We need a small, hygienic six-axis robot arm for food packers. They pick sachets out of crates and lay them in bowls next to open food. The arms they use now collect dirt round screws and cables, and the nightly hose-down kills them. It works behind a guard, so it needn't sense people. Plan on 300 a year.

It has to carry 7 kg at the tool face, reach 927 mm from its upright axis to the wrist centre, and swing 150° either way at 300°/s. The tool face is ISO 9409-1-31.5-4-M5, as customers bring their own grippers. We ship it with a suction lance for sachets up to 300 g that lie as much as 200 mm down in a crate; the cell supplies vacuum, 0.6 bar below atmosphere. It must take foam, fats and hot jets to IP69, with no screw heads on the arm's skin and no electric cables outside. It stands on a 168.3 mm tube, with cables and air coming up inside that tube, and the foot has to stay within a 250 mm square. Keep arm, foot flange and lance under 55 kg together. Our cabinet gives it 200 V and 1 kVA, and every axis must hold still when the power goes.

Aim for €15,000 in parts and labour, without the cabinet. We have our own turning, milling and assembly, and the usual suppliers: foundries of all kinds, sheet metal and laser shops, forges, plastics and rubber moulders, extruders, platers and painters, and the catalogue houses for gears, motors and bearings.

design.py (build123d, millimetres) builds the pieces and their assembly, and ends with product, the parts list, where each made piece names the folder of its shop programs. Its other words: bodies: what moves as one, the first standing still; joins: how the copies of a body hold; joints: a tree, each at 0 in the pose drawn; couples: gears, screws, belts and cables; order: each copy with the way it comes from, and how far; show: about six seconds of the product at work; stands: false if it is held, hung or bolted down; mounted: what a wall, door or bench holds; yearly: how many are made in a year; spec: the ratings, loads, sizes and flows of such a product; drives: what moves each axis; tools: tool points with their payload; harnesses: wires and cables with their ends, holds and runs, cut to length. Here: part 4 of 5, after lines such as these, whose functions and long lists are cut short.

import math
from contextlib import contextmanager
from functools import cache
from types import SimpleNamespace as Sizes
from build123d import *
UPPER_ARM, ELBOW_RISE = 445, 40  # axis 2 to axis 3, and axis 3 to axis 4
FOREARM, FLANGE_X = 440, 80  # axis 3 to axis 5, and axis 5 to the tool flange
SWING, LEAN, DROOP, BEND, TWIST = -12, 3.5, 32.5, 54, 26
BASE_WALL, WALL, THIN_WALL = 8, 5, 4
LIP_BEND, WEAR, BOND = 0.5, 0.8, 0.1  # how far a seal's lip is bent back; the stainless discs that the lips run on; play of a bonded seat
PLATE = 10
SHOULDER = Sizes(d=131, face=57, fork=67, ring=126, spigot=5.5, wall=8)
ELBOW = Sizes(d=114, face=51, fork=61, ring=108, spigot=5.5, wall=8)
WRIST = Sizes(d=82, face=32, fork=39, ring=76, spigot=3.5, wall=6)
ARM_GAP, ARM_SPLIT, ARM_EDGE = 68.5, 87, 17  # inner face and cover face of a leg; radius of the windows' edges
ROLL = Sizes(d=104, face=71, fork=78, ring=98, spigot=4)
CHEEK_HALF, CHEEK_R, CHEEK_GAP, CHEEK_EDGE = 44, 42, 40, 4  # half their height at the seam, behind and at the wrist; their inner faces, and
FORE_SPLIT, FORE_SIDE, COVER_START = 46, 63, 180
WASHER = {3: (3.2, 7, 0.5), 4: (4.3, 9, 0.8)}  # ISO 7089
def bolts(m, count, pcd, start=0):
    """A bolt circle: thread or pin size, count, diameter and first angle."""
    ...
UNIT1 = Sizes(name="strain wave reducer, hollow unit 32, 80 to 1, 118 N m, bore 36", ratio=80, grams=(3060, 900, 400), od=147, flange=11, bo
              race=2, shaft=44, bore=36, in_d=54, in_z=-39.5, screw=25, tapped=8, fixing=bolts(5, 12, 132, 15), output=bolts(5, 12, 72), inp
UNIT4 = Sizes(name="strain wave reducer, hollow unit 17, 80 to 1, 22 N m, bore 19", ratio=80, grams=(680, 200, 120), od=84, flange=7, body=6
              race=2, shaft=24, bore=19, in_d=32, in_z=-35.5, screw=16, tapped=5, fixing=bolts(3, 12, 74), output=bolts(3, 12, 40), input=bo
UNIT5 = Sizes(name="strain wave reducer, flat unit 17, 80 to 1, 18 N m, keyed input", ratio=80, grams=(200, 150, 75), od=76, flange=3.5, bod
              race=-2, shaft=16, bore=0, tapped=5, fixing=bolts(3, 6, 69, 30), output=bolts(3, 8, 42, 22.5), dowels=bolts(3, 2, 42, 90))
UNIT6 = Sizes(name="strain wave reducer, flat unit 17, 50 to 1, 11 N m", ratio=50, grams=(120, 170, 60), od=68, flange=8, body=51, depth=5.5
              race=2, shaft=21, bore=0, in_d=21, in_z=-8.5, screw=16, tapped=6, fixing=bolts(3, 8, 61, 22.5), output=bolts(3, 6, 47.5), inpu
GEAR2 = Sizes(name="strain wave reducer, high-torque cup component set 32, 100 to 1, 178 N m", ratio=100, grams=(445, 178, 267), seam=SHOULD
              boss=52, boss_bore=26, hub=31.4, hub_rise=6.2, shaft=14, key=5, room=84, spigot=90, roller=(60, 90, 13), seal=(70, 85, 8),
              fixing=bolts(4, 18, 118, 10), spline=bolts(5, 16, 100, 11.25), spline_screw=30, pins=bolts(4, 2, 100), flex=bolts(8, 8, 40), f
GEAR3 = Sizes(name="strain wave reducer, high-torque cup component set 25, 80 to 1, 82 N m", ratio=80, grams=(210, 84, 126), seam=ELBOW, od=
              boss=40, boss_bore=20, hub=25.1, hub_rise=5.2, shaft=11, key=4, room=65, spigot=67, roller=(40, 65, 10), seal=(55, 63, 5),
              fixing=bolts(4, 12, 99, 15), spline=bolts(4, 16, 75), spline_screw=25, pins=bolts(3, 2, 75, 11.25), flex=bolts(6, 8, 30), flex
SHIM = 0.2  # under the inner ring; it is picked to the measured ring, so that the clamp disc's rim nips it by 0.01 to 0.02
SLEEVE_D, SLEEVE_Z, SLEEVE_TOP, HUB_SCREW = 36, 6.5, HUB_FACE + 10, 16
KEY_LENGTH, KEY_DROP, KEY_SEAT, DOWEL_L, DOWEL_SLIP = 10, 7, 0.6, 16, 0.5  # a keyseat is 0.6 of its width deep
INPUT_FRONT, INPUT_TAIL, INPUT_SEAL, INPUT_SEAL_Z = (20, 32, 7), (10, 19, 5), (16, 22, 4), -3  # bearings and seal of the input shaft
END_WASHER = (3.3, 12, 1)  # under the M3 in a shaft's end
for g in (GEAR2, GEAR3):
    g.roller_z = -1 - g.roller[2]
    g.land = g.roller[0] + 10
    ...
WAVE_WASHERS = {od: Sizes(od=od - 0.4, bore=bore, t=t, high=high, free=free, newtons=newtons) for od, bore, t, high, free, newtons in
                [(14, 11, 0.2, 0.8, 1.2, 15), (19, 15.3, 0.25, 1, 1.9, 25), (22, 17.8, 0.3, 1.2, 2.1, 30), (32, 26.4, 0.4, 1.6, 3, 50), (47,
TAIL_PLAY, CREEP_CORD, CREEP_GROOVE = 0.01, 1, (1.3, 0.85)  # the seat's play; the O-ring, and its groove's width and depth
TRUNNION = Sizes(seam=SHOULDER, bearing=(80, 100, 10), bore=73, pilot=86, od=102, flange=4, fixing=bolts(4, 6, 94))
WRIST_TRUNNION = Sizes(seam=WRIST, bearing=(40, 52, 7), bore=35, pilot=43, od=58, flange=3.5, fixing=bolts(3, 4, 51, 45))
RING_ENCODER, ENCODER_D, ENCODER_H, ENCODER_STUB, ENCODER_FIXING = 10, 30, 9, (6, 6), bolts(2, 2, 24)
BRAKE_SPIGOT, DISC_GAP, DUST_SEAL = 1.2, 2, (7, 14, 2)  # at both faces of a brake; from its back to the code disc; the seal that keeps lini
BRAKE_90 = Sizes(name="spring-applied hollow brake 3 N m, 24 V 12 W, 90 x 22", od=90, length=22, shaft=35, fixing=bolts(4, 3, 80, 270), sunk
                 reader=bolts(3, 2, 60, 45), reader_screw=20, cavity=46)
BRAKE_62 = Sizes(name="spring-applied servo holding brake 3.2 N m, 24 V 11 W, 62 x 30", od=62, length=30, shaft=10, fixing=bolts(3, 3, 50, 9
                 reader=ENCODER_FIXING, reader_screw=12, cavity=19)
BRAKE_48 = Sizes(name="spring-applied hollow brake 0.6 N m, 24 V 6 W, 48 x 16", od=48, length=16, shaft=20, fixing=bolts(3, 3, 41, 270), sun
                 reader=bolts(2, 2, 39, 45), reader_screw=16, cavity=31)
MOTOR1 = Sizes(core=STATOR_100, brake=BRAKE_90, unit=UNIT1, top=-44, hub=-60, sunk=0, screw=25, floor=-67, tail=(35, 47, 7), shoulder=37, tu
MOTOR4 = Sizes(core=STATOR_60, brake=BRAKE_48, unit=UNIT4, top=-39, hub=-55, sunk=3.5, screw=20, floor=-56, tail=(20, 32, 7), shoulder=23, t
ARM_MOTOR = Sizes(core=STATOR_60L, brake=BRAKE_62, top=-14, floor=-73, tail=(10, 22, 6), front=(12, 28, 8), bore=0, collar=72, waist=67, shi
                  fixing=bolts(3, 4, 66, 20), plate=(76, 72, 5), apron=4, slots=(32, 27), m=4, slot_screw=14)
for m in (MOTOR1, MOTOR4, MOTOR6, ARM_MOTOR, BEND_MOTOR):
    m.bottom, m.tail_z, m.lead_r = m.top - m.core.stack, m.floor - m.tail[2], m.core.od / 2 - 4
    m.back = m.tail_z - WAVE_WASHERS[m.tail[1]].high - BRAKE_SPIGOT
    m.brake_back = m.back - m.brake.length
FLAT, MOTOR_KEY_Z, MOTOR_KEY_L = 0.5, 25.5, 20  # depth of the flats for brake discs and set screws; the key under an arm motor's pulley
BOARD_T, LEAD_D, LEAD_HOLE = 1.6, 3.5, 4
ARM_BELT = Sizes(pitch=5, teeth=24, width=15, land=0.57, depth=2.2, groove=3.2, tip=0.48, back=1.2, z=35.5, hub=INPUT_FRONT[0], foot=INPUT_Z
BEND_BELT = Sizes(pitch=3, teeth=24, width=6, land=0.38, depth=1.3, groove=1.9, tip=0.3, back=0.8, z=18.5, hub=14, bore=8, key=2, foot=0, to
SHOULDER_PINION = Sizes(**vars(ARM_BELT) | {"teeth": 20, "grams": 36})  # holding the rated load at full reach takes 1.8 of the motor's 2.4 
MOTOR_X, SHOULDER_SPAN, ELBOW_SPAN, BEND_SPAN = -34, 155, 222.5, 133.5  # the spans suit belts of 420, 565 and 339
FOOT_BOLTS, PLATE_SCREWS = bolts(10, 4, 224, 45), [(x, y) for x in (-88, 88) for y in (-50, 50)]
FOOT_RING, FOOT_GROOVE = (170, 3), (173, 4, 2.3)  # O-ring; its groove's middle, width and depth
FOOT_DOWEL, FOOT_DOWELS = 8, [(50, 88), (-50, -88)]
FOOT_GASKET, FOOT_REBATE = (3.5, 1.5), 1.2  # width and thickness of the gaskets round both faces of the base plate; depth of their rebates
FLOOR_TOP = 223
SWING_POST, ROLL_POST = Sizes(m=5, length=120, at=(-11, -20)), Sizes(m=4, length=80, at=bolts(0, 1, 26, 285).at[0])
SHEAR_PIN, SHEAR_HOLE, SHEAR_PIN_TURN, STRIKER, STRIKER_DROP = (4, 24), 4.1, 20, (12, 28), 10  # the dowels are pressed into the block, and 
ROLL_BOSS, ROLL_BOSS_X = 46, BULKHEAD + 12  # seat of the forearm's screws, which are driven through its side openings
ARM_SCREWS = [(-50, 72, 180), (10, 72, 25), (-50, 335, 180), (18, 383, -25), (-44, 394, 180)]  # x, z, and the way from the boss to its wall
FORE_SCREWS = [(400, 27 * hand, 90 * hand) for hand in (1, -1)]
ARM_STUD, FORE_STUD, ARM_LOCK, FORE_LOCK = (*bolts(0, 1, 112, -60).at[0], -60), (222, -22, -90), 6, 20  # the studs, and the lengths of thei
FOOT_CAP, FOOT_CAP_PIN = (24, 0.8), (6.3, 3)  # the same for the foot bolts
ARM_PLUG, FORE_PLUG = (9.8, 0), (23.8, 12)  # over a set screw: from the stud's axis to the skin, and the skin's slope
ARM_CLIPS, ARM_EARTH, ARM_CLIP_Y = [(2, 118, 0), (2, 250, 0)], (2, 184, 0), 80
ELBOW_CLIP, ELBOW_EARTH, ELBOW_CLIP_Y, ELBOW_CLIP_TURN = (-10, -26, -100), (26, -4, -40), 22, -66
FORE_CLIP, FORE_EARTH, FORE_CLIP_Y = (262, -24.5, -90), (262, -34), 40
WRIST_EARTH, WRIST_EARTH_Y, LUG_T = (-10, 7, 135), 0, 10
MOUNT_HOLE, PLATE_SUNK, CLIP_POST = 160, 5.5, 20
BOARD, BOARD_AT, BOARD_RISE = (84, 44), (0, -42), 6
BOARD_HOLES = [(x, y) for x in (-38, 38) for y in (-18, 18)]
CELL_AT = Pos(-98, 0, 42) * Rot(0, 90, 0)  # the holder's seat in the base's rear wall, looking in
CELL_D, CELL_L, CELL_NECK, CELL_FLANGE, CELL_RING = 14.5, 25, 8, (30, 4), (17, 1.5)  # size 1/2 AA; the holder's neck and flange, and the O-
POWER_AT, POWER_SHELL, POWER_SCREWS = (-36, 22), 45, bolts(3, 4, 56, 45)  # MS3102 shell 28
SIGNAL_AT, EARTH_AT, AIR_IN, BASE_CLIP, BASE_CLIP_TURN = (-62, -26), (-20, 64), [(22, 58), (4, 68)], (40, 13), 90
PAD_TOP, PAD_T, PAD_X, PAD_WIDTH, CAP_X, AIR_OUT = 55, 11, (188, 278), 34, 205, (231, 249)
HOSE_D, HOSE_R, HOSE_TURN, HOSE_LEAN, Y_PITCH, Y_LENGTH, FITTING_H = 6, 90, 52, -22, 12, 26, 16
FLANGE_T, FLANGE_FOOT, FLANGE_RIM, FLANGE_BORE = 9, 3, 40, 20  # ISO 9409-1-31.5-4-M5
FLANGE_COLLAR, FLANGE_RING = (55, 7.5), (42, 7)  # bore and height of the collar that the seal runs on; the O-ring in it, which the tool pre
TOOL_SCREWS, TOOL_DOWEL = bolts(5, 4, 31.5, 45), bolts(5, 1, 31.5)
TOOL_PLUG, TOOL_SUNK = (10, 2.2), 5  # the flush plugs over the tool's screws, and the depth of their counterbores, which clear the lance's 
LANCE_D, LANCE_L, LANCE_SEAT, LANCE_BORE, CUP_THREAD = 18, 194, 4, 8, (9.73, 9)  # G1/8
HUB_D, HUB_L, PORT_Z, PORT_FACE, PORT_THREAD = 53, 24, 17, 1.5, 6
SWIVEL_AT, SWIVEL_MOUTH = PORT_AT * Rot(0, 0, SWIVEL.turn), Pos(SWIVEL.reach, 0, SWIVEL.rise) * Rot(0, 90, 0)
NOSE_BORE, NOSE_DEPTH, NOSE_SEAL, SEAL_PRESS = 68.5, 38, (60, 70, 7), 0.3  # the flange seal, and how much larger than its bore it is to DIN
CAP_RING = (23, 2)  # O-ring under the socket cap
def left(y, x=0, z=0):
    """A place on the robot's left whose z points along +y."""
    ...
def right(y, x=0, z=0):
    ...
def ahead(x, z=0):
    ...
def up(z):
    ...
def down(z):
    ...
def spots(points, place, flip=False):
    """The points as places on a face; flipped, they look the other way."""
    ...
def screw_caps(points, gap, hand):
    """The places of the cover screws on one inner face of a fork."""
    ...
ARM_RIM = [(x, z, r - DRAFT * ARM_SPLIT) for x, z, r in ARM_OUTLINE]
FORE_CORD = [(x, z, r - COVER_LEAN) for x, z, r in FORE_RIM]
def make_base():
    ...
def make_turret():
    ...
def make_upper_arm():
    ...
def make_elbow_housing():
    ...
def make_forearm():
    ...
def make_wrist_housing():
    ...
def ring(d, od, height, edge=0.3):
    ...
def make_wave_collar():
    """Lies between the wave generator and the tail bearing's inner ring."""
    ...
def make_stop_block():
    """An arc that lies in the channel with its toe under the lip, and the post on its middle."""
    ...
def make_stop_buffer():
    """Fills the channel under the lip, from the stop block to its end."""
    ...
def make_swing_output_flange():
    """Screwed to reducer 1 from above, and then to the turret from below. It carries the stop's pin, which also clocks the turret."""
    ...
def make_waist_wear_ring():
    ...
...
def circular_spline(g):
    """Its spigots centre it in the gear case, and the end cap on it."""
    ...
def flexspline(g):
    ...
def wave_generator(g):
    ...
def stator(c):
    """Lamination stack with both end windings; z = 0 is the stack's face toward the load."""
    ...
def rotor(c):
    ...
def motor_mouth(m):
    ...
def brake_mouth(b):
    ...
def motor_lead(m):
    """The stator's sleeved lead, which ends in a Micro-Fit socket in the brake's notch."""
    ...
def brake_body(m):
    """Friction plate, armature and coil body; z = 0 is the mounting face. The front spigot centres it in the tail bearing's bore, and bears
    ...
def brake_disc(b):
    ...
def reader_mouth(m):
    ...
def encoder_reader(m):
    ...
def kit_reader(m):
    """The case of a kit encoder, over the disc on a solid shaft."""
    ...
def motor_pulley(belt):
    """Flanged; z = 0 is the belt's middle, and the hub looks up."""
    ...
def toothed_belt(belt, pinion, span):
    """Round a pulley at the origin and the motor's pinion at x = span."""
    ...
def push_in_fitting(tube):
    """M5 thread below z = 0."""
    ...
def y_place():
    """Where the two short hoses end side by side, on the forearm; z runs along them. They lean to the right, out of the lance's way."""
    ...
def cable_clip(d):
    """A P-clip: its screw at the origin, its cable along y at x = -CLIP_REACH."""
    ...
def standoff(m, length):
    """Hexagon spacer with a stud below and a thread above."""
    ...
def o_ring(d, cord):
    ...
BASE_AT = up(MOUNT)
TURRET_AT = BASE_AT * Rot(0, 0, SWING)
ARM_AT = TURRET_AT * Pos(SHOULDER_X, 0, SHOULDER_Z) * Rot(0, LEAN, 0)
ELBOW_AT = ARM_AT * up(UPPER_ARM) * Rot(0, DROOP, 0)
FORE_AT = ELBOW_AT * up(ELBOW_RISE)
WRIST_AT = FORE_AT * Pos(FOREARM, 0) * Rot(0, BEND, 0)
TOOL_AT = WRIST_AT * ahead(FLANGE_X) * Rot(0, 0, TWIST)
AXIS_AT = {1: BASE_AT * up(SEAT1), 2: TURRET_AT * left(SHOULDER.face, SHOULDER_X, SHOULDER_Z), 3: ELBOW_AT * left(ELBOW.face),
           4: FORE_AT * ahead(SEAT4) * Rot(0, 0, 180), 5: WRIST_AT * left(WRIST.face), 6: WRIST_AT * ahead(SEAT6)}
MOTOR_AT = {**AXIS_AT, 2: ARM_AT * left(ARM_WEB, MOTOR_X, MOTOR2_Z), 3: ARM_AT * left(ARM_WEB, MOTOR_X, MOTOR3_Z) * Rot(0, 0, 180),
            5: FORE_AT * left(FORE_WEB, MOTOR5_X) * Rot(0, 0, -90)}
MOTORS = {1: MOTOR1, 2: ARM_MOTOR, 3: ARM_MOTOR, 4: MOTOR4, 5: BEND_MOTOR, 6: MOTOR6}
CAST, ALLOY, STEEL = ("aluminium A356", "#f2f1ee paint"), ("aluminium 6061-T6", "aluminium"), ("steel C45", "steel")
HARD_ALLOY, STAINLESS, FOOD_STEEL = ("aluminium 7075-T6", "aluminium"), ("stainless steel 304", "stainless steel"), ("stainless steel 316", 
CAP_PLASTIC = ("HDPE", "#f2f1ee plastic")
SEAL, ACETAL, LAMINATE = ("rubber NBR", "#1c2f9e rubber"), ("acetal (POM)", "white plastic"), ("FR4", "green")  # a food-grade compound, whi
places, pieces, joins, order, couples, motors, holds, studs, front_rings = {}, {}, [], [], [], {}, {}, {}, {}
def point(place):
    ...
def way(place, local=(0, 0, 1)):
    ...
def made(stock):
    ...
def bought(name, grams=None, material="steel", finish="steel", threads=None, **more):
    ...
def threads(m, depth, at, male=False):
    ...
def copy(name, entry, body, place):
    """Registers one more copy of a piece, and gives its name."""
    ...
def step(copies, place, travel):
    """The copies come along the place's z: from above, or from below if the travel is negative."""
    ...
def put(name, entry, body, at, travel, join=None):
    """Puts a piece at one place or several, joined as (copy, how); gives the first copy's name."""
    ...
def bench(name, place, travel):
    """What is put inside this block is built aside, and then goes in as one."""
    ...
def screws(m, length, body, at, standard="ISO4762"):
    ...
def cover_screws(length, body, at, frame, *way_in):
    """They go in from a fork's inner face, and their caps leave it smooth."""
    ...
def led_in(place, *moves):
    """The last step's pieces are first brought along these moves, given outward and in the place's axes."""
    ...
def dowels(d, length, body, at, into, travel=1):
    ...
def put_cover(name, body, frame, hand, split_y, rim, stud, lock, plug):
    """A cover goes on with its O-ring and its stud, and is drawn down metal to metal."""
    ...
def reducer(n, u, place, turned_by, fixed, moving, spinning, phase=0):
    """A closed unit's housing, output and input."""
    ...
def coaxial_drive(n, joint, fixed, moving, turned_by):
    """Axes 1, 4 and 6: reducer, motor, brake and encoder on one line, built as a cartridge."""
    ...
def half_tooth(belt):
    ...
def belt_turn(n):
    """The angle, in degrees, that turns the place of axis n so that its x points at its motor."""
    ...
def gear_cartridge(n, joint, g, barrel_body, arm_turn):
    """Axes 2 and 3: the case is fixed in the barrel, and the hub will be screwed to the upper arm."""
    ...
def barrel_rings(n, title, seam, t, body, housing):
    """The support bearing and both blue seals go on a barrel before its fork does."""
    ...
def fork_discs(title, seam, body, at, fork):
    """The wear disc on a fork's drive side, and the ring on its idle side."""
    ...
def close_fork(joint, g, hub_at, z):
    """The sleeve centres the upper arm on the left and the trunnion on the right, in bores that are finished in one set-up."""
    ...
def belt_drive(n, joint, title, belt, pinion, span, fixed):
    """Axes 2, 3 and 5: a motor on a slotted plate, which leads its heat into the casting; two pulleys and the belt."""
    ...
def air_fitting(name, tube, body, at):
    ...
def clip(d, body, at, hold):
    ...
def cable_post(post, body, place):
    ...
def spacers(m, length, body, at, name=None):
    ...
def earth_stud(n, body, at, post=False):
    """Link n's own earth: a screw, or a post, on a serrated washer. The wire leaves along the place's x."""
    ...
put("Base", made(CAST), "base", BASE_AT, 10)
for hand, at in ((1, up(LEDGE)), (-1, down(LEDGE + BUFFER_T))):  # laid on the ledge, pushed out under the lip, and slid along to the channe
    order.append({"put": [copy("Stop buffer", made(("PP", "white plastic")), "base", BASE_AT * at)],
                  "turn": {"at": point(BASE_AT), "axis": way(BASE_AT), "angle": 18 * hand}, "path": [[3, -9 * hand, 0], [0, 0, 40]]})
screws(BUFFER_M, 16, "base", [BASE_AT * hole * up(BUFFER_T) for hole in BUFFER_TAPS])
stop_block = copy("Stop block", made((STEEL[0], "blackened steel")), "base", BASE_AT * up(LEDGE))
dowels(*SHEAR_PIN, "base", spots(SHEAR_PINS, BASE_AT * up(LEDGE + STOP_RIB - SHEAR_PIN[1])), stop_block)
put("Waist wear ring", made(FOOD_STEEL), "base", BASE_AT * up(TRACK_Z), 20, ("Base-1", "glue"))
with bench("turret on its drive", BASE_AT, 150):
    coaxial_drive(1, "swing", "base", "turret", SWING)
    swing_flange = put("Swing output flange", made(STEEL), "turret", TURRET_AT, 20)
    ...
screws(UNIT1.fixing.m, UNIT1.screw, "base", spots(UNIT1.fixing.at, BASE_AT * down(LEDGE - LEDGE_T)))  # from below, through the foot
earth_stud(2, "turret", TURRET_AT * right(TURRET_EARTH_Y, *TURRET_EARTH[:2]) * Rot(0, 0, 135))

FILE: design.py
shoulder_hub = gear_cartridge(2, "shoulder", GEAR2, "turret", LEAN)
barrel_rings(2, "Shoulder", SHOULDER, TRUNNION, "turret", "Turret-1")
with bench("upper arm casting", ARM_AT * left(0), WEAR + 0.1):  # the fork slides on beside its place, and is then drawn on to the hub
    put("Upper arm", made(CAST), "upper arm", ARM_AT, 10)
    fork_discs("Shoulder", SHOULDER, "upper arm", ARM_AT, "Upper arm-1")
    fork_discs("Elbow", ELBOW, "upper arm", ARM_AT * up(UPPER_ARM), "Upper arm-1")
led_in(ARM_AT, (0, 0, 150))
close_fork("shoulder", GEAR2, shoulder_hub, 0)
belt_drive(2, "shoulder", "Arm", ARM_BELT, SHOULDER_PINION, SHOULDER_SPAN, "upper arm")

# Elbow, with drive 4
with bench("elbow", ARM_AT * right(0), WEAR + 0.1):
    put("Elbow housing", made(CAST), "elbow housing", ELBOW_AT, 10)
    clip(11, "elbow housing", ELBOW_AT * right(ELBOW_CLIP_Y, *ELBOW_CLIP[:2]) * Rot(0, 0, ELBOW_CLIP_TURN), "elbow")
    earth_stud(4, "elbow housing", ELBOW_AT * right(ELBOW_CLIP_Y, *ELBOW_EARTH[:2]) * Rot(0, 0, 100))
    coaxial_drive(4, "roll", "elbow housing", "forearm", 0)
    put("Roll seal ring", made(SEAL), "elbow housing", FORE_AT * ahead(ROLL.face), 120, ("Elbow housing-1", "glue"))
    elbow_hub = gear_cartridge(3, "elbow", GEAR3, "elbow housing", -DROOP)
    barrel_rings(3, "Elbow", ELBOW, TRUNNION, "elbow housing", "Elbow housing-1")
led_in(ARM_AT, (0, 0, 200))
close_fork("elbow", GEAR3, elbow_hub, UPPER_ARM)
belt_drive(3, "elbow", "Arm", ARM_BELT, ARM_BELT, ELBOW_SPAN, "upper arm")
clip(13, "upper arm", ARM_AT * right(ARM_CLIP_Y, *ARM_CLIPS[0][:2]), "low")
clip(11, "upper arm", ARM_AT * right(ARM_CLIP_Y, *ARM_CLIPS[1][:2]), "high")
earth_stud(3, "upper arm", ARM_AT * right(ARM_CLIP_Y, *ARM_EARTH[:2]) * Rot(0, 0, -90))

# Forearm and wrist
with bench("forearm casting", FORE_AT * ahead(0), 120):
    put("Forearm", made(CAST), "forearm", FORE_AT, 10)
    air_fitting("Air fitting 4", 4, "forearm", [FORE_AT * Pos(x, 0) * down(PAD_TOP - PAD_T) for x in AIR_OUT])
    put("Roll wear ring", made(FOOD_STEEL), "forearm", FORE_AT * ahead(ROLL.fork + WEAR) * down(0), 10, ("Forearm-1", "glue"))
    fork_discs("Wrist", WRIST, "forearm", FORE_AT * Pos(FOREARM, 0), "Forearm-1")
screws(UNIT4.output.m, 16, "forearm", spots(UNIT4.output.at, FORE_AT * ahead(ROLL_BOSS_X)))
led_in(FORE_AT, (42, 0, 4), (0, 100, 0))
roll_post = cable_post(ROLL_POST, "forearm", FORE_AT * ahead(ROLL_BOSS_X))
led_in(FORE_AT, (0, -80, 0))
with bench("wrist", FORE_AT * ahead(0), 100):
    put("Wrist housing", made(CAST), "wrist", WRIST_AT, 10)
    wrist_post = earth_stud(6, "wrist", WRIST_AT * right(WRIST_EARTH_Y, *WRIST_EARTH[:2]) * Rot(0, 0, 170), True)
    coaxial_drive(6, "twist", "wrist", "flange", TWIST)
    reducer(5, UNIT5, AXIS_AT[5], -BEND, "wrist", "forearm", "bend input", belt_turn(5) + half_tooth(BEND_BELT))
    screws(UNIT5.fixing.m, 8, "wrist", spots(UNIT5.fixing.at, AXIS_AT[5] * up(UNIT5.flange)))
    barrel_rings(5, "Wrist", WRIST, WRIST_TRUNNION, "wrist", "Wrist housing-1")
    put("Tool flange", made(FOOD_STEEL), "flange", TOOL_AT * up(-FLANGE_T), 15)
    screws(UNIT6.output.m, 8, "flange", spots(UNIT6.output.at, TOOL_AT * up(FLANGE_FOOT - FLANGE_T)), "ISO10642")
    entry = bought("rotary shaft seal {}x{}x{}, type AS, two lips, rubber-covered steel case, food-grade FKM".format(*NOSE_SEAL), 14, "rubber FKM", SEAL[1])
    put("Flange seal", entry, "wrist", WRIST_AT * ahead(FLANGE_X - FLANGE_T), 15, ("Wrist housing-1", "press"))
cheek = WRIST.fork + WRIST.wall
put("Wrist trunnion", made(STEEL), "forearm", FORE_AT * right(WRIST.face, FOREARM), 30)
screws(WRIST_TRUNNION.fixing.m, 8, "forearm", spots(WRIST_TRUNNION.fixing.at, FORE_AT * right(cheek + WRIST_TRUNNION.flange, FOREARM)), "ISO7380")
dowels(UNIT5.dowels.m, DOWEL_L, "forearm", spots(UNIT5.dowels.at, FORE_AT * left(WRIST.fork - 3.5, FOREARM)), "Reducer 5 output-1")  # they stand out, for a collet puller
screws(UNIT5.output.m, 10, "forearm", spots(UNIT5.output.at, FORE_AT * left(cheek, FOREARM)), "ISO7380")
couples.append({"follows": "bend input", "drive": "bend", "ratio": UNIT5.ratio + 1, "between": ["Reducer 5 wave generator-1", "Reducer 5 housing-1"], "unit": True})
belt_drive(5, "bend", "Bend", BEND_BELT, BEND_BELT, BEND_SPAN, "forearm")
clip(5, "forearm", FORE_AT * right(FORE_CLIP_Y, *FORE_CLIP[:2]) * Rot(0, 0, -90), "cheek")
earth_stud(5, "forearm", FORE_AT * right(FORE_CLIP_Y, *FORE_EARTH) * Rot(0, 0, 180))

# The backup cell is changed from behind, on the robot as installed, with the cabinet's 5 V on
holder = "panel holder for a 1/2 AA cell, M20 x 1.5, with screw cap"
with bench("cell holder", BASE_AT * CELL_AT, -35):
    both = threads(20, BASE_WALL, [down(0)], True) + threads(16, 7, [down(-CELL_NECK)])
    put("Cell holder", bought(holder, 9, "PA6, brass contacts", "white plastic", both), "base", BASE_AT * CELL_AT, 10)
    put("Cell contact spring", bought(holder, 0.1, "phosphor bronze", "nickel", flexible=True), "base", BASE_AT * CELL_AT * up(CELL_L - 1), -40)
    put("Cell holder O-ring", bought("ORING {}x{}".format(*CAP_RING)), "base", BASE_AT * CELL_AT * up(-0.375 * CAP_RING[1]), 35)
put("Backup cell", bought("primary lithium cell ER14250, 3.6 V, 1.2 Ah", 9, "steel can", "white plastic"), "base", BASE_AT * CELL_AT * up(-1), -40)
cap_at = BASE_AT * CELL_AT * down(-CELL_NECK)
with bench("cell cap", cap_at, 10):
    put("Cell cap", bought(holder, 3, "PA6, brass contacts", "white plastic", threads(16, 7, [up(0)], True)), "base", cap_at, 10)
    put("Cell cap O-ring", bought("ORING {}x{}".format(*CELL_RING)), "base", cap_at * up(0.375 * CELL_RING[1]), -10)

# The base plate with its sockets and the backup board
with bench("base plate", BASE_AT, -60):
    deck = BASE_AT * up(PLATE)
    put("Base plate", made(STAINLESS), "base", BASE_AT, 10)
    put("Power socket", bought("circular connector MS3102 28-21P, 37 pins, 13 A, 500 V, with flange gasket", 85, "aluminium", "dark grey paint"), "base", deck * Pos(*POWER_AT), 30)
    screws(POWER_SCREWS.m, 6, "base", spots(POWER_SCREWS.at, deck * Pos(*POWER_AT, 3)))
    put("Signal socket", bought("M12 panel connector, 17 pins, M16 x 1.5, with O-ring", 20, "brass", "nickel", threads(16, PLATE, [up(0)], True)), "base", deck * Pos(*SIGNAL_AT), 25)
    air_fitting("Air fitting 4", 4, "base", spots(AIR_IN, deck))
    spacers(3, BOARD_RISE, "base", spots(BOARD_HOLES, deck * Pos(*BOARD_AT)))
    put("Backup board", made(LAMINATE), "base", deck * Pos(*BOARD_AT, BOARD_RISE), 15)
    screws(3, 6, "base", spots(BOARD_HOLES, deck * Pos(*BOARD_AT, BOARD_RISE + BOARD_T)))
    spacers(4, CLIP_POST, "base", deck * Pos(*BASE_CLIP))
    clip(13, "base", deck * Pos(*BASE_CLIP, CLIP_POST) * Rot(0, 0, BASE_CLIP_TURN), "base")
    earth_stud(1, "base", deck * Pos(*EARTH_AT) * Rot(0, 0, 180))
    put("Foot O-ring", bought("ORING {}x{}".format(*FOOT_RING)), "base", deck * up(FOOT_GROOVE[2] / 2), 50)
    gasket_drop = (FOOT_GASKET[1] - FOOT_REBATE) / 2
    put("Base gasket", made((SEAL[0], "white rubber")) | {"folder": "foot_gasket"}, "base", deck * up(-FOOT_REBATE - gasket_drop), 50)
screws(5, 10, "base", spots(PLATE_SCREWS, BASE_AT * down(PLATE_SUNK)))
put("Foot gasket", made(SEAL), "base", BASE_AT * up(-gasket_drop), -30)
with bench("mounting flange", up(0), -30):
    put("Mounting flange", made(STAINLESS), "base", up(0), 10)
    dowels(FOOT_DOWEL, 24, "base", spots(FOOT_DOWELS, BASE_AT * up(-7)), "Mounting flange-1")
screws(FOOT_BOLTS.m, 35, "base", spots(FOOT_BOLTS.at, down(FOOT_CAP[1])), "ISO10642")
for k, place in enumerate(spots(FOOT_BOLTS.at, down(0)), 1):
    entry = bought("flush cover cap for a countersunk socket screw M10, food-grade", 0.4, *CAP_PLASTIC)
    put("Foot screw cap", entry, "base", place, 12, (f"Countersunk screw M10x35-{k}", "press"))

# Covers: their screws are sunk in the inner faces of the forks
for hand, title, inward in ((1, "Left", right), (-1, "Right", left)):
    put_cover(f"{title} arm cover", "upper arm", ARM_AT, hand, ARM_SPLIT, ARM_RIM, ARM_STUD, ARM_LOCK, ARM_PLUG)
    cover_screws(25, "upper arm", [ARM_AT * place for place in screw_caps(ARM_SCREWS, ARM_GAP, hand)], ARM_AT, (-150, 0, 0))
    put("Forearm cover gasket", made((SEAL[0], "white rubber")), "forearm", FORE_AT * ahead(COVER_START) * Rot(0, 0, 90 - 90 * hand), 3, ("Forearm-1", "glue"))
    led_in(FORE_AT, (0, 30 * hand, 0))
    put_cover(f"{title} forearm cover", "forearm", FORE_AT, hand, FORE_SPLIT, FORE_CORD, FORE_STUD, FORE_LOCK, FORE_PLUG)
    cover_screws(12, "forearm", [FORE_AT * place for place in screw_caps(FORE_SCREWS, CHEEK_GAP, hand)], FORE_AT, (-15, 0, 0), (0, 0, 110))

# Air outlets and the suction tool
with bench("socket cap", FORE_AT, 12):
    entry = bought("blanking cap M20 x 1.5, head 32, with O-ring groove", 14, "PA6", "white plastic", threads(20, 7, [up(0)], True))
    put("Socket cap", entry, "forearm", FORE_AT * Pos(CAP_X, 0, PAD_TOP), 12)
    put("Socket cap O-ring", bought("ORING {}x{}".format(*CAP_RING)), "forearm", FORE_AT * Pos(CAP_X, 0, PAD_TOP + 0.375 * CAP_RING[1]), -10)
air_fitting("Air fitting 6", HOSE_D, "forearm", [FORE_AT * Pos(x, 0, PAD_TOP) for x in AIR_OUT])

with bench("hose fork", FORE_AT, 20):
    put("Y fitting", bought("push-in Y fitting for 6 mm tube", 8, "PBT", "dark grey plastic"), "forearm", FORE_AT * y_place(), 10)
    for k, title in enumerate(("Rear", "Front")):
        hose = copy(f"{title} short hose", bought(f"PU hose 6 x 4, {title.lower()} length", 2, "TPU", "#1557d6 plastic", flexible=True), "forearm", FORE_AT)
        step([hose], FORE_AT * y_place(), -12)
        joins += [[hose, "Y fitting-1", "press"], [hose, f"Air fitting 6-{k + 1}", "press"]]  # gripped by the fittings' collets
dowels(TOOL_DOWEL.m, 10, "flange", spots(TOOL_DOWEL.at, TOOL_AT * up(-6)), "Tool flange-1")
put("Tool O-ring", bought("ORING {}x{}".format(*FLANGE_RING)), "flange", TOOL_AT * up((FLANGE_FOOT - FLANGE_T) / 2), 15)
with bench("tool", TOOL_AT, 30):
    with bench("tool weldment", TOOL_AT, 10):
        put("Tool hub", made(FOOD_STEEL), "flange", TOOL_AT, 10)
        put("Lance", made(FOOD_STEEL), "flange", TOOL_AT * up(HUB_L - LANCE_SEAT), 10, ("Tool hub-1", "weld"))
    entry = bought(f"push-in swivel banjo elbow M5 with sealing ring, for {HOSE_D} mm tube", 4, "PBT, brass screw", "black plastic", threads(5, 4, [up(0)], True))
    put("Tool fitting", entry, "flange", TOOL_AT * SWIVEL_AT, 6)
    tip = TOOL_AT * up(HUB_L - LANCE_SEAT + LANCE_L)
    cup = "bag suction cup 20 mm, 3.5 folds, food grade silicone, G1/8 male"
    put("Cup fitting", bought(cup, 11.6, "brass", "nickel", threads(9.73, 7.5, [up(0)], True)), "flange", tip, 10)
    put("Suction cup", bought(cup, 1.9, "silicone rubber", "#12a050 rubber"), "flange", tip * up(5), 10)
screws(TOOL_SCREWS.m, 25, "flange", spots(TOOL_SCREWS.at, TOOL_AT * up(HUB_L - TOOL_SUNK)), "ISO7380")
entry = bought("flush sealing plug {} x {}, food-grade".format(*TOOL_PLUG), 0.16, *CAP_PLASTIC)
put("Tool screw plug", entry, "flange", spots(TOOL_SCREWS.at, TOOL_AT * up(HUB_L)), 6, ("Tool hub-1", "press"))

# ---------------------------------------------------------------- Wiring
# The cabinet, which is left out, takes 1 kVA at 200 V and feeds three rails through the two sockets in the foot:
#   200 V from six servo amplifiers, by the power socket (13 A a pin), to the Micro-Fit+ plug (12.5 A) of each stator:
#       4.4 A, and 11 A at peak, for axes 1 to 3; 1.7 A for axis 4 and 1.2 A for 5 and 6, and 2.5 times that at peak. Each amplifier limits its current and trips on a short
#   24 V from six brake outputs, by the power socket, to the PH plug of each brake: 0.5 A at most each
#   5 V, 0.4 A, by the signal socket and the backup board, to the GH plug of each encoder; each has its own screened RS-485 line to its amplifier
# Each screen's drain wire has a pin in every plug, and the backup board earths it on the base plate.
# While the 5 V is off, the encoders count turns at any speed on a rail of their own: 3.4 V from the cell in the foot, whose 1.2 Ah last 13000 hours at 90 uA.
# Each of the six castings has its own earth stud; the earth cores of motors 2, 4, 5 and 6 loop through those of the moving links,
# in AWG18 as far as the stud: 0.05 ohm from the wrist to the foot. All wires are fine-stranded flex grade, and lie loose where they twist.
# The trunk is made up on the power socket and drawn in from the foot. Drive 4 and the forearm have harnesses of their own, each on two plug pairs.
# The ejector and its valve stand in the cell; both air lines carry its vacuum from the foot to the Y fitting.
# The stop button on the cabinet takes the torque off all amplifiers and the 24 V off all brakes, which then close.
# The cabinet also needs an enabling switch and a speed watch for teaching, and an earth-leakage breaker that senses direct current too.
MOTOR_AMPS = {1: 4.4, 2: 4.4, 3: 4.4, 4: 1.7, 5: 1.2, 6: 1.2}
EARTH_LOOPS = {2: (2, 3), 4: (4,), 5: (5,), 6: (6,)}
DECK_AT = BASE_AT * up(PLATE)


def end(on, by, place, **more):
    return {"on": on, "by": by, "at": point(place), "out": way(place), "row": way(place, (0, 1, 0)), **more}


def led(frame, *points):
    return [point(frame * Pos(*p)) for p in points]


def breakout(frame, at, along):
    return {"at": point(frame * Pos(*at)), "along": way(frame, along)}


def port(n):
    return {"board": "Backup board-1", "ref": f"J{n}", "keyed": "axis number on a sleeve"}


def encoder_end(n):
    m = MOTORS[n]
    return end(motors[n]["encoder"], "JST GH 6", MOTOR_AT[n] * up(m.brake_back) * reader_mouth(m) * Rot(0, 0, 90))


def power_ends(n):
    m = MOTORS[n]
    return {f"motor{n}": end(motors[n]["lead"], "Micro-Fit 2x2", MOTOR_AT[n] * up(m.back) * motor_mouth(m), amps=12.5),
            f"brake{n}": end(motors[n]["brake"], "JST PH 2", MOTOR_AT[n] * up(m.back) * brake_mouth(m.brake)), f"earth{n}": studs[f"earth{n}"]}


def drive_ends(n, **more):
    return {name: {**plug, **more} for name, plug in {**power_ends(n), f"encoder{n}": encoder_end(n)}.items()}


def pair_ends(name, trunk):
    """One side of a link's two plug pairs. The trunk's housings go on after it has been drawn through the joints."""
    body, axes, places = PAIRS[name]
    ends = {}
    for kind, series, place in zip(("power", "signal"), ("Micro-Fit", "DF11"), places):
        plug = {"by": f"{series} 2x{3 * len(axes)}", "body": body, "at": point(place), "out": way(place, (-1 if trunk else 1, 0, 0)), "row": way(place, (0, 1, 0))}
        ends[f"{name}_{kind}"] = plug | {"mates": f"{name.capitalize() if trunk else 'Arm'}.{name}_{kind}", "fitted_in_place": trunk}
    return ends


def encoder_cable(n, start, finish):
    """Each end is a plug, and how many of its pins come before this cable's."""
    lines = (("VENC", "red", 0.06), ("GND", "black", 0.06), (f"A{n}", "blue", 0.06), (f"B{n}", "white", 0.06), ("VBACK", "orange", 0.001), ("SCREEN", "grey", 0))
    cores = [[net, str(start[1] + k), str(finish[1] + k), colour, amps] for k, (net, colour, amps) in enumerate(lines, 1)]
    jacket, d = ("thin FEP", 2) if n == 6 else ("PUR", 2.6)
    return {"kind": f"6x0.05 screened robot cable, two twisted pairs, a single core and the drain wire, {jacket} jacket", "d": d, "from": start[0], "to": finish[0], "cores": cores}


def drive_wires(n, start, finish=None):
    """Phases, earth and brake of one drive, from a plug to the next plug or to the drive itself."""
    size = "AWG20" if n < 4 else "AWG24"
    own = [f"motor{n}.{k}" for k in (1, 2, 3, 4)] + [f"brake{n}.{k}" for k in (1, 2)]
    a, b = [[f"{plug[0]}.{plug[1] + k}" for k in range(1, 7)] if plug else own for plug in (start, finish)]
    phases = [[f"{phase}{n}", a[k], b[k], f"{size} PTFE flex 600 V {colour}", MOTOR_AMPS[n]] for k, phase, colour in zip((0, 1, 2), "UVW", ("red", "white", "blue"))]
    brake = [[f"BRAKE{n}{pole}", a[k], b[k], f"AWG26 PTFE flex {colour}", 0.5] for k, pole, colour in zip((4, 5), "+-", ("orange", "grey"))]
    stations = [a[3], *[f"earth{k}.1" for k in EARTH_LOOPS.get(n, ()) if not finish], b[3]]
    earth = [["PE", p, q, f"{size if q == own[3] else 'AWG18'} PTFE flex 600 V green-yellow"] for p, q in zip(stations, stations[1:])]
    return phases + earth + brake


def pair_pins(n, kind):
    """The plug pair that drive n's wires pass, if any."""
    return next(((f"{name}_{kind}", 6 * axes.index(n)) for name, (_, axes, _) in PAIRS.items() if n in axes), None)


def link_wiring(name):
    axes = PAIRS[name][1]
    return {"wires": [wire for n in axes for wire in drive_wires(n, pair_pins(n, "power"))], "cables": [encoder_cable(n, pair_pins(n, "signal"), (f"encoder{n}", 0)) for n in axes]}


# Plug pairs: their link, their drives, and where power and signals meet. One set lies behind the elbow's trunnion, the other under the forearm's right cover
PAIRS = {"roll": ("elbow housing", [4], [ELBOW_AT * Pos(-18, y, 22) * Rot(90, 0, 0) for y in (-20, -30)]),
         "forearm": ("forearm", [5, 6], [FORE_AT * Pos(240, y, 18) * Rot(90, 0, 180) for y in (-28, -38)])}
plugs = {"power": end("Power socket-1", "solder", DECK_AT * Pos(*POWER_AT, 10),
                      pins={str(k): point(DECK_AT * Pos(*POWER_AT, 10) * Pos(*p)) for k, p in enumerate([p for r in (3, 2, 1) for p in bolts(1, 6 * r, 10 * r).at] + [(0, 0)], 1)}),
         **power_ends(1), **drive_ends(2), **drive_ends(3), **{f"port{n}": port(n) for n in range(2, 7)}, **pair_ends("roll", True), **pair_ends("forearm", True)}
for k in (0, 1):
    plugs[f"inlet{k}"] = end(f"Air fitting 4-{k + 3}", "fitting", DECK_AT * Pos(*AIR_IN[k], FITTING_H))
    plugs[f"outlet{k}"] = end(f"Air fitting 4-{k + 1}", "fitting", FORE_AT * Pos(AIR_OUT[k], 0) * down(PAD_TOP - PAD_T - FITTING_H))
holds["signals"] = breakout(BASE_AT, (50, -44, 50), (-1, 0, 0))
holds["turret"] = {"tie": swing_post, **breakout(TURRET_AT, (-0.8, -23, FLOOR_TOP + SWING_POST.length - 8), (0, 0, 1))}
holds["forearm"] = {"tie": roll_post, **breakout(FORE_AT, (ROLL_BOSS_X + ROLL_POST.length - 10, -4.3, -3.4), (1, 0, 0))}
forearm_holds = {"cheek": holds.pop("cheek"), "wrist": {"tie": wrist_post, **breakout(WRIST_AT, (-7.5, -18, 1.3), (-0.65, 1, 0))}}

harnesses = [
    {"name": "Arm", "after": "Cable clip 5-1", "ends": plugs, "holds": holds,
     "runs": [["power", 132, "motor1"], ["power", 117, *led(BASE_AT, (-62, 22, 55)), "brake1"], ["power", 80, *led(BASE_AT, (-46, 45, 34), (-48, 62, 18)), "earth1"],
              ["power", 150, *led(BASE_AT, (-15, 30, 44), (40, 36, 46), (60, 18, 40)), "base"],
              ["inlet0", 120, *led(BASE_AT, (40, 52, 50), (68, 22, 42)), "base"],
              ["inlet1", 145, *led(BASE_AT, (30, 62, 54), (70, 26, 44)), "base"],
              *[[f"port{n}", length, "signals"] for n, length in zip(range(2, 7), (85, 73, 59, 46, 35))],
              ["signals", 76, *led(BASE_AT, (68, -23, 44)), "base"],
              ["base", 454, *led(BASE_AT, (14, -6, 44), (-22, -26, 50), (-48, -13, 52), (-48, 13, 54), (-22, 26, 57), (-2, 3, 74), (0, 0, 90), (0, 0, 215)),
               *led(TURRET_AT, (0, -19, 295)), "turret"],
              {"via": ["turret", 335, *led(TURRET_AT, (10, -25, 363), (42, -33, 368), (65, -48, 343), (55, -68, 313)), *led(ARM_AT, (-15, -90, -24), (-34, -95, 10), (-22, -90, 70)), "low"], "cover": "braid"},
              ["turret", 75, "earth2"], ["low", 62, "earth3"],
              ["low", 60, "motor2"], ["low", 95, "brake2"], ["low", 55, "encoder2"],
              ["low", 145, "motor3"], ["low", 135, "brake3"], ["low", 145, "encoder3"],
              ["low", 135, "high"],
              {"via": ["high", 263, *led(ARM_AT, (-16, -90, 330), (-8, -90, 400), (8, -70, 438)), *led(ELBOW_AT, (10, -40, -3)), "elbow"], "cover": "braid"},
              ["elbow", 90, *led(ELBOW_AT, (-40, -24, -18), (-48, -21, 6)), "roll_power"],
              ["elbow", 90, *led(ELBOW_AT, (-40, -29, -18), (-48, -30, 6)), "roll_signal"],
              ["elbow", 465, *led(ELBOW_AT, (-52, -24, -28), (-82, -18, -2), (-78, -10, 33), (-45, -5, 47)), *led(FORE_AT, (0, -5, 8), (60, 0, 0), (190, 0, 0)), "forearm"],
              ["forearm", 148, *led(FORE_AT, (278, -7, -17), (258, -3, -37), (235, 8, -24), (231, 8, 2)), "outlet0"],
              ["forearm", 140, *led(FORE_AT, (278, -3, -18), (263, 3, -38), (247, 9, -25), (247, 8, 2)), "outlet1"],
              ["forearm", 70, *led(FORE_AT, (277, -15, 8)), "forearm_power"], ["forearm", 82, *led(FORE_AT, (280, -21, 8)), "forearm_signal"]],
     "wires": [wire for n in MOTORS for wire in drive_wires(n, ("power", 6 * n - 6), pair_pins(n, "power"))] + [["PE", "power.37", "earth1.1", "AWG16 green-yellow"]],
     "cables": [encoder_cable(n, (f"port{n}", 0), pair_pins(n, "signal") or (f"encoder{n}", 0)) for n in range(2, 7)]
     + [{"kind": "PU hose 4x2.5", "d": 4, "from": f"inlet{k}", "to": f"outlet{k}"} for k in (0, 1)]},
    # Drives 4 and 6 are plugged on the bench, before they go into their housings
    {"name": "Roll", "after": "Roll seal ring-1", "ends": drive_ends(4, after=motors[4]["lead"]) | pair_ends("roll", False),
     "holds": {"lug": {"tie": "Elbow housing-1", **breakout(ELBOW_AT, (27, -17, 4.7), (1, 0, 0))}},
     "runs": [["roll_power", 44, "lug"], ["roll_signal", 50, "lug"], ["lug", 85, "motor4"], ["lug", 58, "brake4"], ["lug", 65, "encoder4"], ["lug", 48, "earth4"]], **link_wiring("roll")},
    {"name": "Forearm", "after": "Cable clip 5-1", "ends": drive_ends(5) | drive_ends(6, after=motors[6]["lead"]) | pair_ends("forearm", False), "holds": forearm_holds,
     "runs": [["forearm_power", 85, *led(FORE_AT, (215, -36, 3)), "cheek"], ["forearm_signal", 85, *led(FORE_AT, (217, -45, 3)), "cheek"],
              ["cheek", 75, "motor5"], ["cheek", 65, "brake5"], ["cheek", 68, "encoder5"], ["cheek", 50, "earth5"],
              {"via": ["cheek", 203, *led(FORE_AT, (340, -51, 0), (405, -53, 0), (432, -44, 0)), "wrist"], "cover": "braid"},
              ["wrist", 41, "motor6"], ["wrist", 40, "brake6"], ["wrist", 35, "encoder6"], ["wrist", 37, "earth6"]], **link_wiring("forearm")},
    {"name": "Encoder 1", "after": "Cable clip 5-1", "ends": {"port1": port(1), "encoder1": encoder_end(1)}, "runs": [["port1", 140, "encoder1"]],
     "cables": [encoder_cable(1, ("port1", 0), ("encoder1", 0))]},
    {"name": "Signal inlet", "after": "Backup board-1",
     "ends": {"socket": end("Signal socket-1", "solder", DECK_AT * Pos(*SIGNAL_AT, 9),
                            pins={str(k): point(DECK_AT * Pos(*SIGNAL_AT, 9) * Pos(*p)) for k, p in enumerate(bolts(1, 11, 8).at + bolts(1, 4, 3.5).at, 1)}),
              "board": {"board": "Backup board-1", "ref": "J7"}},
     "runs": [{"via": ["socket", 65, "board"], "cover": "twisted"}],
     "wires": [[net, f"socket.{k}", f"board.{k}", f"AWG26 PTFE {colour}", 0.4 if k < 3 else 0.06]
               for k, (net, colour) in enumerate([("+5V", "red"), ("GND", "black")] + [(f"{line}{n}", colour) for n in MOTORS for line, colour in (("A", "blue"), ("B", "white"))] + [("SCREEN", "grey")], 1)]},
    {"name": "Cell lead", "after": "Backup cell-1",
     "ends": {"holder": end("Cell holder-1", "solder", BASE_AT * CELL_AT * up(CELL_L + 2), pitch=5), "board": {"board": "Backup board-1", "ref": "J8"}},
     "runs": [["holder", 125, *led(BASE_AT, (-48, -6, 28), (-18, -10, 20), (5, -18, 32)), "board"]],
     "wires": [["VBAT", "holder.1", "board.1", "AWG26 PTFE red", 0.04], ["GND", "holder.2", "board.2", "AWG26 PTFE black", 0.04]]},
    {"name": "Vacuum hose",
     "ends": {"fork": end("Y fitting-1", "fitting", FORE_AT * y_place() * up(Y_LENGTH)), "tool": end("Tool fitting-1", "fitting", TOOL_AT * SWIVEL_AT * SWIVEL_MOUTH)},
     "runs": [["fork", 555, *led(FORE_AT, (350, -34, 176), (430, -42, 176), (510, -38, 128), (558, -20, 50), (548, 4, -22)), "tool"]],
     "cables": [{"kind": "blue PU hose 6x4", "d": HOSE_D, "colour": "blue", "from": "fork", "to": "tool"}]}]

if __name__ == "__main__":
    def copies(name, shape):
        return [place * shape for place in places[name]]

    assembly = Compound(children=[
        *copies("Base", make_base()),  # Base
        *copies("Reducer 1 housing", unit_housing(UNIT1)),  # Reducer 1 housing
        *copies("Reducer 1 output", unit_output(UNIT1)),  # Reducer 1 output
        *copies("Reducer 1 wave generator", unit_input(UNIT1)),  # Reducer 1 wave generator
        *copies("Swing rotor shaft", make_swing_rotor_shaft()),  # Swing rotor shaft
        *copies("Cap screw M4x25", screw("ISO4762", 4, 25)),  # Cap screw M4x25
        *copies("Rotor 100x15", rotor(MOTORS[1].core)),  # Rotor 100x15
        *copies("Swing motor frame", make_swing_motor_frame()),  # Swing motor frame
        *copies("Stator 100x15", stator(MOTORS[1].core)),  # Stator 100x15
        *copies("Ball bearing 35x47 outer ring", outer_ring(35, 47, 7, 0.32)),  # Ball bearing 35x47 outer ring
        *copies("Ball bearing 35x47 inner ring", inner_ring(35, 47, 7, 0.32)),  # Ball bearing 35x47 inner ring
        *copies("Bearing O-ring 47x1", o_ring(47, CREEP_CORD)),  # Bearing O-ring 47x1
        *copies("Wave washer 47", wave_washer(WAVE_WASHERS[47])),  # Wave washer 47
        *copies("Brake 90 body", brake_body(MOTORS[1])),  # Brake 90 body
        *copies("Brake 90 disc", brake_disc(BRAKE_90)),  # Brake 90 disc
        *copies("Encoder 1 ring", ring(BRAKE_90.shaft - 0.05, BRAKE_90.shaft + 10, 5)),  # Encoder 1 ring
        *copies("Encoder 1 reader", encoder_reader(MOTOR1)),  # Encoder 1 reader
        *copies("Swing cable tube", make_swing_cable_tube()),  # Swing cable tube
        *copies("Swing tube keeper", make_swing_tube_keeper()),  # Swing tube keeper
        *copies("Stator lead 100x15", motor_lead(MOTORS[1])),  # Stator lead 100x15
        *copies("Cap screw M5x25", screw("ISO4762", 5, 25)),  # Cap screw M5x25
        *copies("Stop block", make_stop_block()),  # Stop block
        *copies("Stop buffer", make_stop_buffer()),  # Stop buffer
        *copies("Waist wear ring", make_waist_wear_ring()),  # Waist wear ring
        *copies("Swing output flange", make_swing_output_flange()),  # Swing output flange
        *copies("Dowel 12x28", pin(*STRIKER)),  # Dowel 12x28
        *copies("Waist seal ring", make_waist_seal_ring()),  # Waist seal ring
        *copies("Turret", make_turret()),  # Turret
        *copies("Cap screw M5x14", screw("ISO4762", 5, 14)),  # Cap screw M5x14
        *copies("Cable post M5", standoff(SWING_POST.m, SWING_POST.length)),  # Cable post M5
        *copies("Shoulder gear case", make_shoulder_gear_case()),  # Shoulder gear case
        *copies("Crossed roller bearing 60x90 outer ring", outer_ring(60, 90, 13, 0.45)),  # Crossed roller bearing 60x90 outer ring
        *copies("Crossed roller bearing 60x90 inner ring", inner_ring(60, 90, 13, 0.45)),  # Crossed roller bearing 60x90 inner ring
        *copies("Shoulder output hub", make_shoulder_output_hub()),  # Shoulder output hub
        *copies("Shoulder bearing shim", ring(GEAR2.roller[0] + 0.1, GEAR2.land, SHIM, 0)),  # Shoulder bearing shim
        *copies("Shoulder clamp disc", make_shoulder_clamp_disc()),  # Shoulder clamp disc
        *copies("Shoulder flexspline", flexspline(GEAR2)),  # Shoulder flexspline
        *copies("Shoulder cup washer", make_shoulder_cup_washer()),  # Shoulder cup washer
        *copies("Cap screw M8x20", screw("ISO4762", 8, 20)),  # Cap screw M8x20
        *copies("Dowel 4x24", pin(4, 24)),  # Dowel 4x24
        *copies("Shoulder circular spline", circular_spline(GEAR2)),  # Shoulder circular spline
        *copies("Shaft seal 16x22x4", lip_seal(*INPUT_SEAL)),  # Shaft seal 16x22x4
        *copies("Shoulder input shaft", make_shoulder_input_shaft()),  # Shoulder input shaft
        *copies("Key 5", parallel_key(5, KEY_LENGTH)),  # Key 5
        *copies("Shoulder wave generator", wave_generator(GEAR2)),  # Shoulder wave generator
        *copies("Set screw M4x6", screw("ISO4026", 4, 6)),  # Set screw M4x6
        *copies("Wave collar", make_wave_collar()),  # Wave collar
        *copies("Shoulder end cap", make_shoulder_end_cap()),  # Shoulder end cap
        *copies("Cap screw M5x30", screw("ISO4762", 5, 30)),  # Cap screw M5x30
        *copies("Ball bearing 10x19 outer ring", outer_ring(10, 19, 5, 0.32)),  # Ball bearing 10x19 outer ring
        *copies("Ball bearing 10x19 inner ring", inner_ring(10, 19, 5, 0.32)),  # Ball bearing 10x19 inner ring
        *copies("Bearing O-ring 19x1", o_ring(19, CREEP_CORD)),  # Bearing O-ring 19x1
        *copies("Wave washer 19", wave_washer(WAVE_WASHERS[19])),  # Wave washer 19
        *copies("Input shaft washer", ring(*END_WASHER, 0)),  # Input shaft washer
        *copies("Button screw M3x6", screw("ISO7380", 3, 6)),  # Button screw M3x6
        *copies("Shoulder bearing cap", make_shoulder_bearing_cap()),  # Shoulder bearing cap
        *copies("Cap screw M4x12", screw("ISO4762", 4, 12)),  # Cap screw M4x12
        *copies("Shaft seal 70x85x8", lip_seal(*GEAR2.seal)),  # Shaft seal 70x85x8
        *copies("Ball bearing 80x100 outer ring", outer_ring(80, 100, 10, 0.32)),  # Ball bearing 80x100 outer ring
        *copies("Ball bearing 80x100 inner ring", inner_ring(80, 100, 10, 0.32)),  # Ball bearing 80x100 inner ring
        *copies("Shoulder seal ring", make_shoulder_seal_ring()),  # Shoulder seal ring
        *copies("Upper arm", make_upper_arm()),  # Upper arm
        *copies("Shoulder wear disc", make_shoulder_wear_disc()),  # Shoulder wear disc
        *copies("Shoulder wear ring", make_shoulder_wear_ring()),  # Shoulder wear ring
        *copies("Elbow wear disc", make_elbow_wear_disc()),  # Elbow wear disc
        *copies("Elbow wear ring", make_elbow_wear_ring()),  # Elbow wear ring
        *copies("Shoulder centring sleeve", make_shoulder_centring_sleeve()),  # Shoulder centring sleeve
        *copies("Bore circlip", make_bore_circlip()),  # Bore circlip
        *copies("Arm trunnion", make_arm_trunnion()),  # Arm trunnion
        *copies("Cap screw M4x10", screw("ISO4762", 4, 10)),  # Cap screw M4x10
        *copies("Arm motor frame", make_arm_motor_frame()),  # Arm motor frame
        *copies("Stator 60x52", stator(MOTORS[2].core)),  # Stator 60x52
        *copies("Arm motor shaft", make_arm_motor_shaft()),  # Arm motor shaft
        *copies("Rotor 60x52", rotor(MOTORS[2].core)),  # Rotor 60x52
        *copies("Ball bearing 12x28 outer ring", outer_ring(12, 28, 8, 0.32)),  # Ball bearing 12x28 outer ring
        *copies("Ball bearing 12x28 inner ring", inner_ring(12, 28, 8, 0.32)),  # Ball bearing 12x28 inner ring
        *copies("Arm motor shield", make_arm_motor_shield()),  # Arm motor shield
        *copies("Arm motor plate", make_arm_motor_plate()),  # Arm motor plate
        *copies("Ball bearing 10x22 outer ring", outer_ring(10, 22, 6, 0.32)),  # Ball bearing 10x22 outer ring
        *copies("Ball bearing 10x22 inner ring", inner_ring(10, 22, 6, 0.32)),  # Ball bearing 10x22 inner ring
        *copies("Bearing O-ring 22x1", o_ring(22, CREEP_CORD)),  # Bearing O-ring 22x1
        *copies("Wave washer 22", wave_washer(WAVE_WASHERS[22])),  # Wave washer 22
        *copies("Brake 62 body", brake_body(MOTORS[2])),  # Brake 62 body
        *copies("Brake 62 disc", brake_disc(BRAKE_62)),  # Brake 62 disc
        *copies("Cap screw M3x30", screw("ISO4762", 3, 30)),  # Cap screw M3x30
        *copies("Shaft seal 7x14x2", lip_seal(*DUST_SEAL)),  # Shaft seal 7x14x2
        *copies("Encoder disc", ring(ENCODER_STUB[0], 18, 4)),  # Encoder disc
        *copies("Encoder reader", kit_reader(ARM_MOTOR)),  # Encoder reader
        *copies("Cap screw M2x12", screw("ISO4762", 2, 12)),  # Cap screw M2x12
        *copies("Stator lead 60x52", motor_lead(MOTORS[2])),  # Stator lead 60x52
        *copies("Key 4", parallel_key(4, KEY_LENGTH)),  # Key 4
        *copies("Key 4x20", parallel_key(4, MOTOR_KEY_L)),  # Key 4x20
        *copies("Shoulder motor pulley", motor_pulley(SHOULDER_PINION)),  # Shoulder motor pulley
        *copies("Arm motor pulley", motor_pulley(ARM_BELT)),  # Arm motor pulley
        *copies("Set screw M3x6", screw("ISO4026", 3, 6)),  # Set screw M3x6
        *copies("Washer M4", ring(*WASHER[4], 0)),  # Washer M4
        *copies("Cap screw M4x14", screw("ISO4762", 4, 14)),  # Cap screw M4x14
        *copies("Ball bearing 20x32 outer ring", outer_ring(20, 32, 7, 0.32)),  # Ball bearing 20x32 outer ring
        *copies("Ball bearing 20x32 inner ring", inner_ring(20, 32, 7, 0.32)),  # Ball bearing 20x32 inner ring
        *copies("Bearing O-ring 32x1", o_ring(32, CREEP_CORD)),  # Bearing O-ring 32x1
        *copies("Wave washer 32", wave_washer(WAVE_WASHERS[32])),  # Wave washer 32
        *copies("Arm input pulley", make_arm_input_pulley()),  # Arm input pulley

        *copies("Shoulder belt", toothed_belt(ARM_BELT, SHOULDER_PINION, SHOULDER_SPAN)),  # Shoulder belt
        *copies("Elbow housing", make_elbow_housing()),  # Elbow housing
        *copies("Cable clip 11", cable_clip(11)),  # Cable clip 11
        *copies("Button screw M4x8", screw("ISO7380", 4, 8)),  # Button screw M4x8
        *copies("Elbow gear case", make_elbow_gear_case()),  # Elbow gear case
        *copies("Crossed roller bearing 40x65 outer ring", outer_ring(40, 65, 10, 0.45)),  # Crossed roller bearing 40x65 outer ring
        *copies("Crossed roller bearing 40x65 inner ring", inner_ring(40, 65, 10, 0.45)),  # Crossed roller bearing 40x65 inner ring
        *copies("Elbow output hub", make_elbow_output_hub()),  # Elbow output hub
        *copies("Elbow bearing shim", ring(GEAR3.roller[0] + 0.1, GEAR3.land, SHIM, 0)),  # Elbow bearing shim
        *copies("Elbow clamp disc", make_elbow_clamp_disc()),  # Elbow clamp disc
        *copies("Elbow flexspline", flexspline(GEAR3)),  # Elbow flexspline
        *copies("Elbow cup washer", make_elbow_cup_washer()),  # Elbow cup washer
        *copies("Cap screw M6x16", screw("ISO4762", 6, 16)),  # Cap screw M6x16
        *copies("Dowel 3x20", pin(3, 20)),  # Dowel 3x20
        *copies("Elbow circular spline", circular_spline(GEAR3)),  # Elbow circular spline
        *copies("Elbow input shaft", make_elbow_input_shaft()),  # Elbow input shaft
        *copies("Elbow wave generator", wave_generator(GEAR3)),  # Elbow wave generator
        *copies("Elbow end cap", make_elbow_end_cap()),  # Elbow end cap
        *copies("Elbow bearing cap", make_elbow_bearing_cap()),  # Elbow bearing cap
        *copies("Shaft seal 55x63x5", lip_seal(*GEAR3.seal)),  # Shaft seal 55x63x5
        *copies("Elbow seal ring", make_elbow_seal_ring()),  # Elbow seal ring
        *copies("Reducer 4 housing", unit_housing(UNIT4)),  # Reducer 4 housing
        *copies("Reducer 4 output", unit_output(UNIT4)),  # Reducer 4 output
        *copies("Reducer 4 wave generator", unit_input(UNIT4)),  # Reducer 4 wave generator
        *copies("Roll rotor shaft", make_roll_rotor_shaft()),  # Roll rotor shaft
        *copies("Small-head screw M3x20", screw("ISO4762", 3, 20, small=True)),  # Small-head screw M3x20
        *copies("Cap screw M3x20", screw("ISO4762", 3, 20)),  # Cap screw M3x20
        *copies("Rotor 60x10", rotor(MOTORS[4].core)),  # Rotor 60x10
        *copies("Roll motor frame", make_roll_motor_frame()),  # Roll motor frame
        *copies("Stator 60x10", stator(MOTORS[4].core)),  # Stator 60x10
        *copies("Brake 48 body", brake_body(MOTORS[4])),  # Brake 48 body
        *copies("Brake 48 disc", brake_disc(BRAKE_48)),  # Brake 48 disc
        *copies("Encoder 4 ring", ring(BRAKE_48.shaft - 0.05, BRAKE_48.shaft + 10, 5)),  # Encoder 4 ring
        *copies("Encoder 4 reader", encoder_reader(MOTOR4)),  # Encoder 4 reader
        *copies("Roll cable tube", make_roll_cable_tube()),  # Roll cable tube
        *copies("Roll tube keeper", make_roll_tube_keeper()),  # Roll tube keeper
        *copies("Cap screw M2x16", screw("ISO4762", 2, 16)),  # Cap screw M2x16
        *copies("Cap screw M3x35", screw("ISO4762", 3, 35)),  # Cap screw M3x35
        *copies("Stator lead 60x10", motor_lead(MOTORS[4])),  # Stator lead 60x10
        *copies("Cap screw M3x16", screw("ISO4762", 3, 16)),  # Cap screw M3x16
        *copies("Roll seal ring", make_roll_seal_ring()),  # Roll seal ring
        *copies("Elbow centring sleeve", make_elbow_centring_sleeve()),  # Elbow centring sleeve
        *copies("Cap screw M5x16", screw("ISO4762", 5, HUB_SCREW)),  # Cap screw M5x16
        *copies("Elbow belt", toothed_belt(ARM_BELT, ARM_BELT, ELBOW_SPAN)),  # Elbow belt
        *copies("Cable clip 13", cable_clip(13)),  # Cable clip 13
        *copies("Earth lock washer", ring(4.3, 8, 0.8, 0)),  # Earth lock washer
        *copies("Earth screw", screw("ISO4762", 4, 6)),  # Earth screw
        *copies("Forearm", make_forearm()),  # Forearm
        *copies("Roll wear ring", make_roll_wear_ring()),  # Roll wear ring
        *copies("Wrist wear disc", make_wrist_wear_disc()),  # Wrist wear disc
        *copies("Wrist wear ring", make_wrist_wear_ring()),  # Wrist wear ring
        *copies("Air fitting 4", push_in_fitting(4)),  # Air fitting 4
        *copies("Cap screw M3x12", screw("ISO4762", 3, 12)),  # Cap screw M3x12
        *copies("Cable post M4", standoff(ROLL_POST.m, ROLL_POST.length)),  # Cable post M4
        *copies("Wrist housing", make_wrist_housing()),  # Wrist housing
        *copies("Standoff M4", standoff(4, 20)),  # Standoff M4
        *copies("Reducer 6 housing", unit_housing(UNIT6)),  # Reducer 6 housing
        *copies("Reducer 6 output", unit_output(UNIT6)),  # Reducer 6 output
        *copies("Reducer 6 wave generator", unit_input(UNIT6)),  # Reducer 6 wave generator
        *copies("Twist rotor shaft", make_twist_rotor_shaft()),  # Twist rotor shaft
        *copies("Small-head screw M3x12", screw("ISO4762", 3, 12, small=True)),  # Small-head screw M3x12
        *copies("Rotor 50x10", rotor(MOTORS[6].core)),  # Rotor 50x10
        *copies("Twist motor frame", make_twist_motor_frame()),  # Twist motor frame
        *copies("Stator 50x10", stator(MOTORS[6].core)),  # Stator 50x10
        *copies("Ball bearing 8x14 outer ring", outer_ring(8, 14, 4, 0.32)),  # Ball bearing 8x14 outer ring
        *copies("Ball bearing 8x14 inner ring", inner_ring(8, 14, 4, 0.32)),  # Ball bearing 8x14 inner ring
        *copies("Bearing O-ring 14x1", o_ring(14, CREEP_CORD)),  # Bearing O-ring 14x1
        *copies("Wave washer 14", wave_washer(WAVE_WASHERS[14])),  # Wave washer 14
        *copies("Brake 32 body", brake_body(MOTORS[6])),  # Brake 32 body
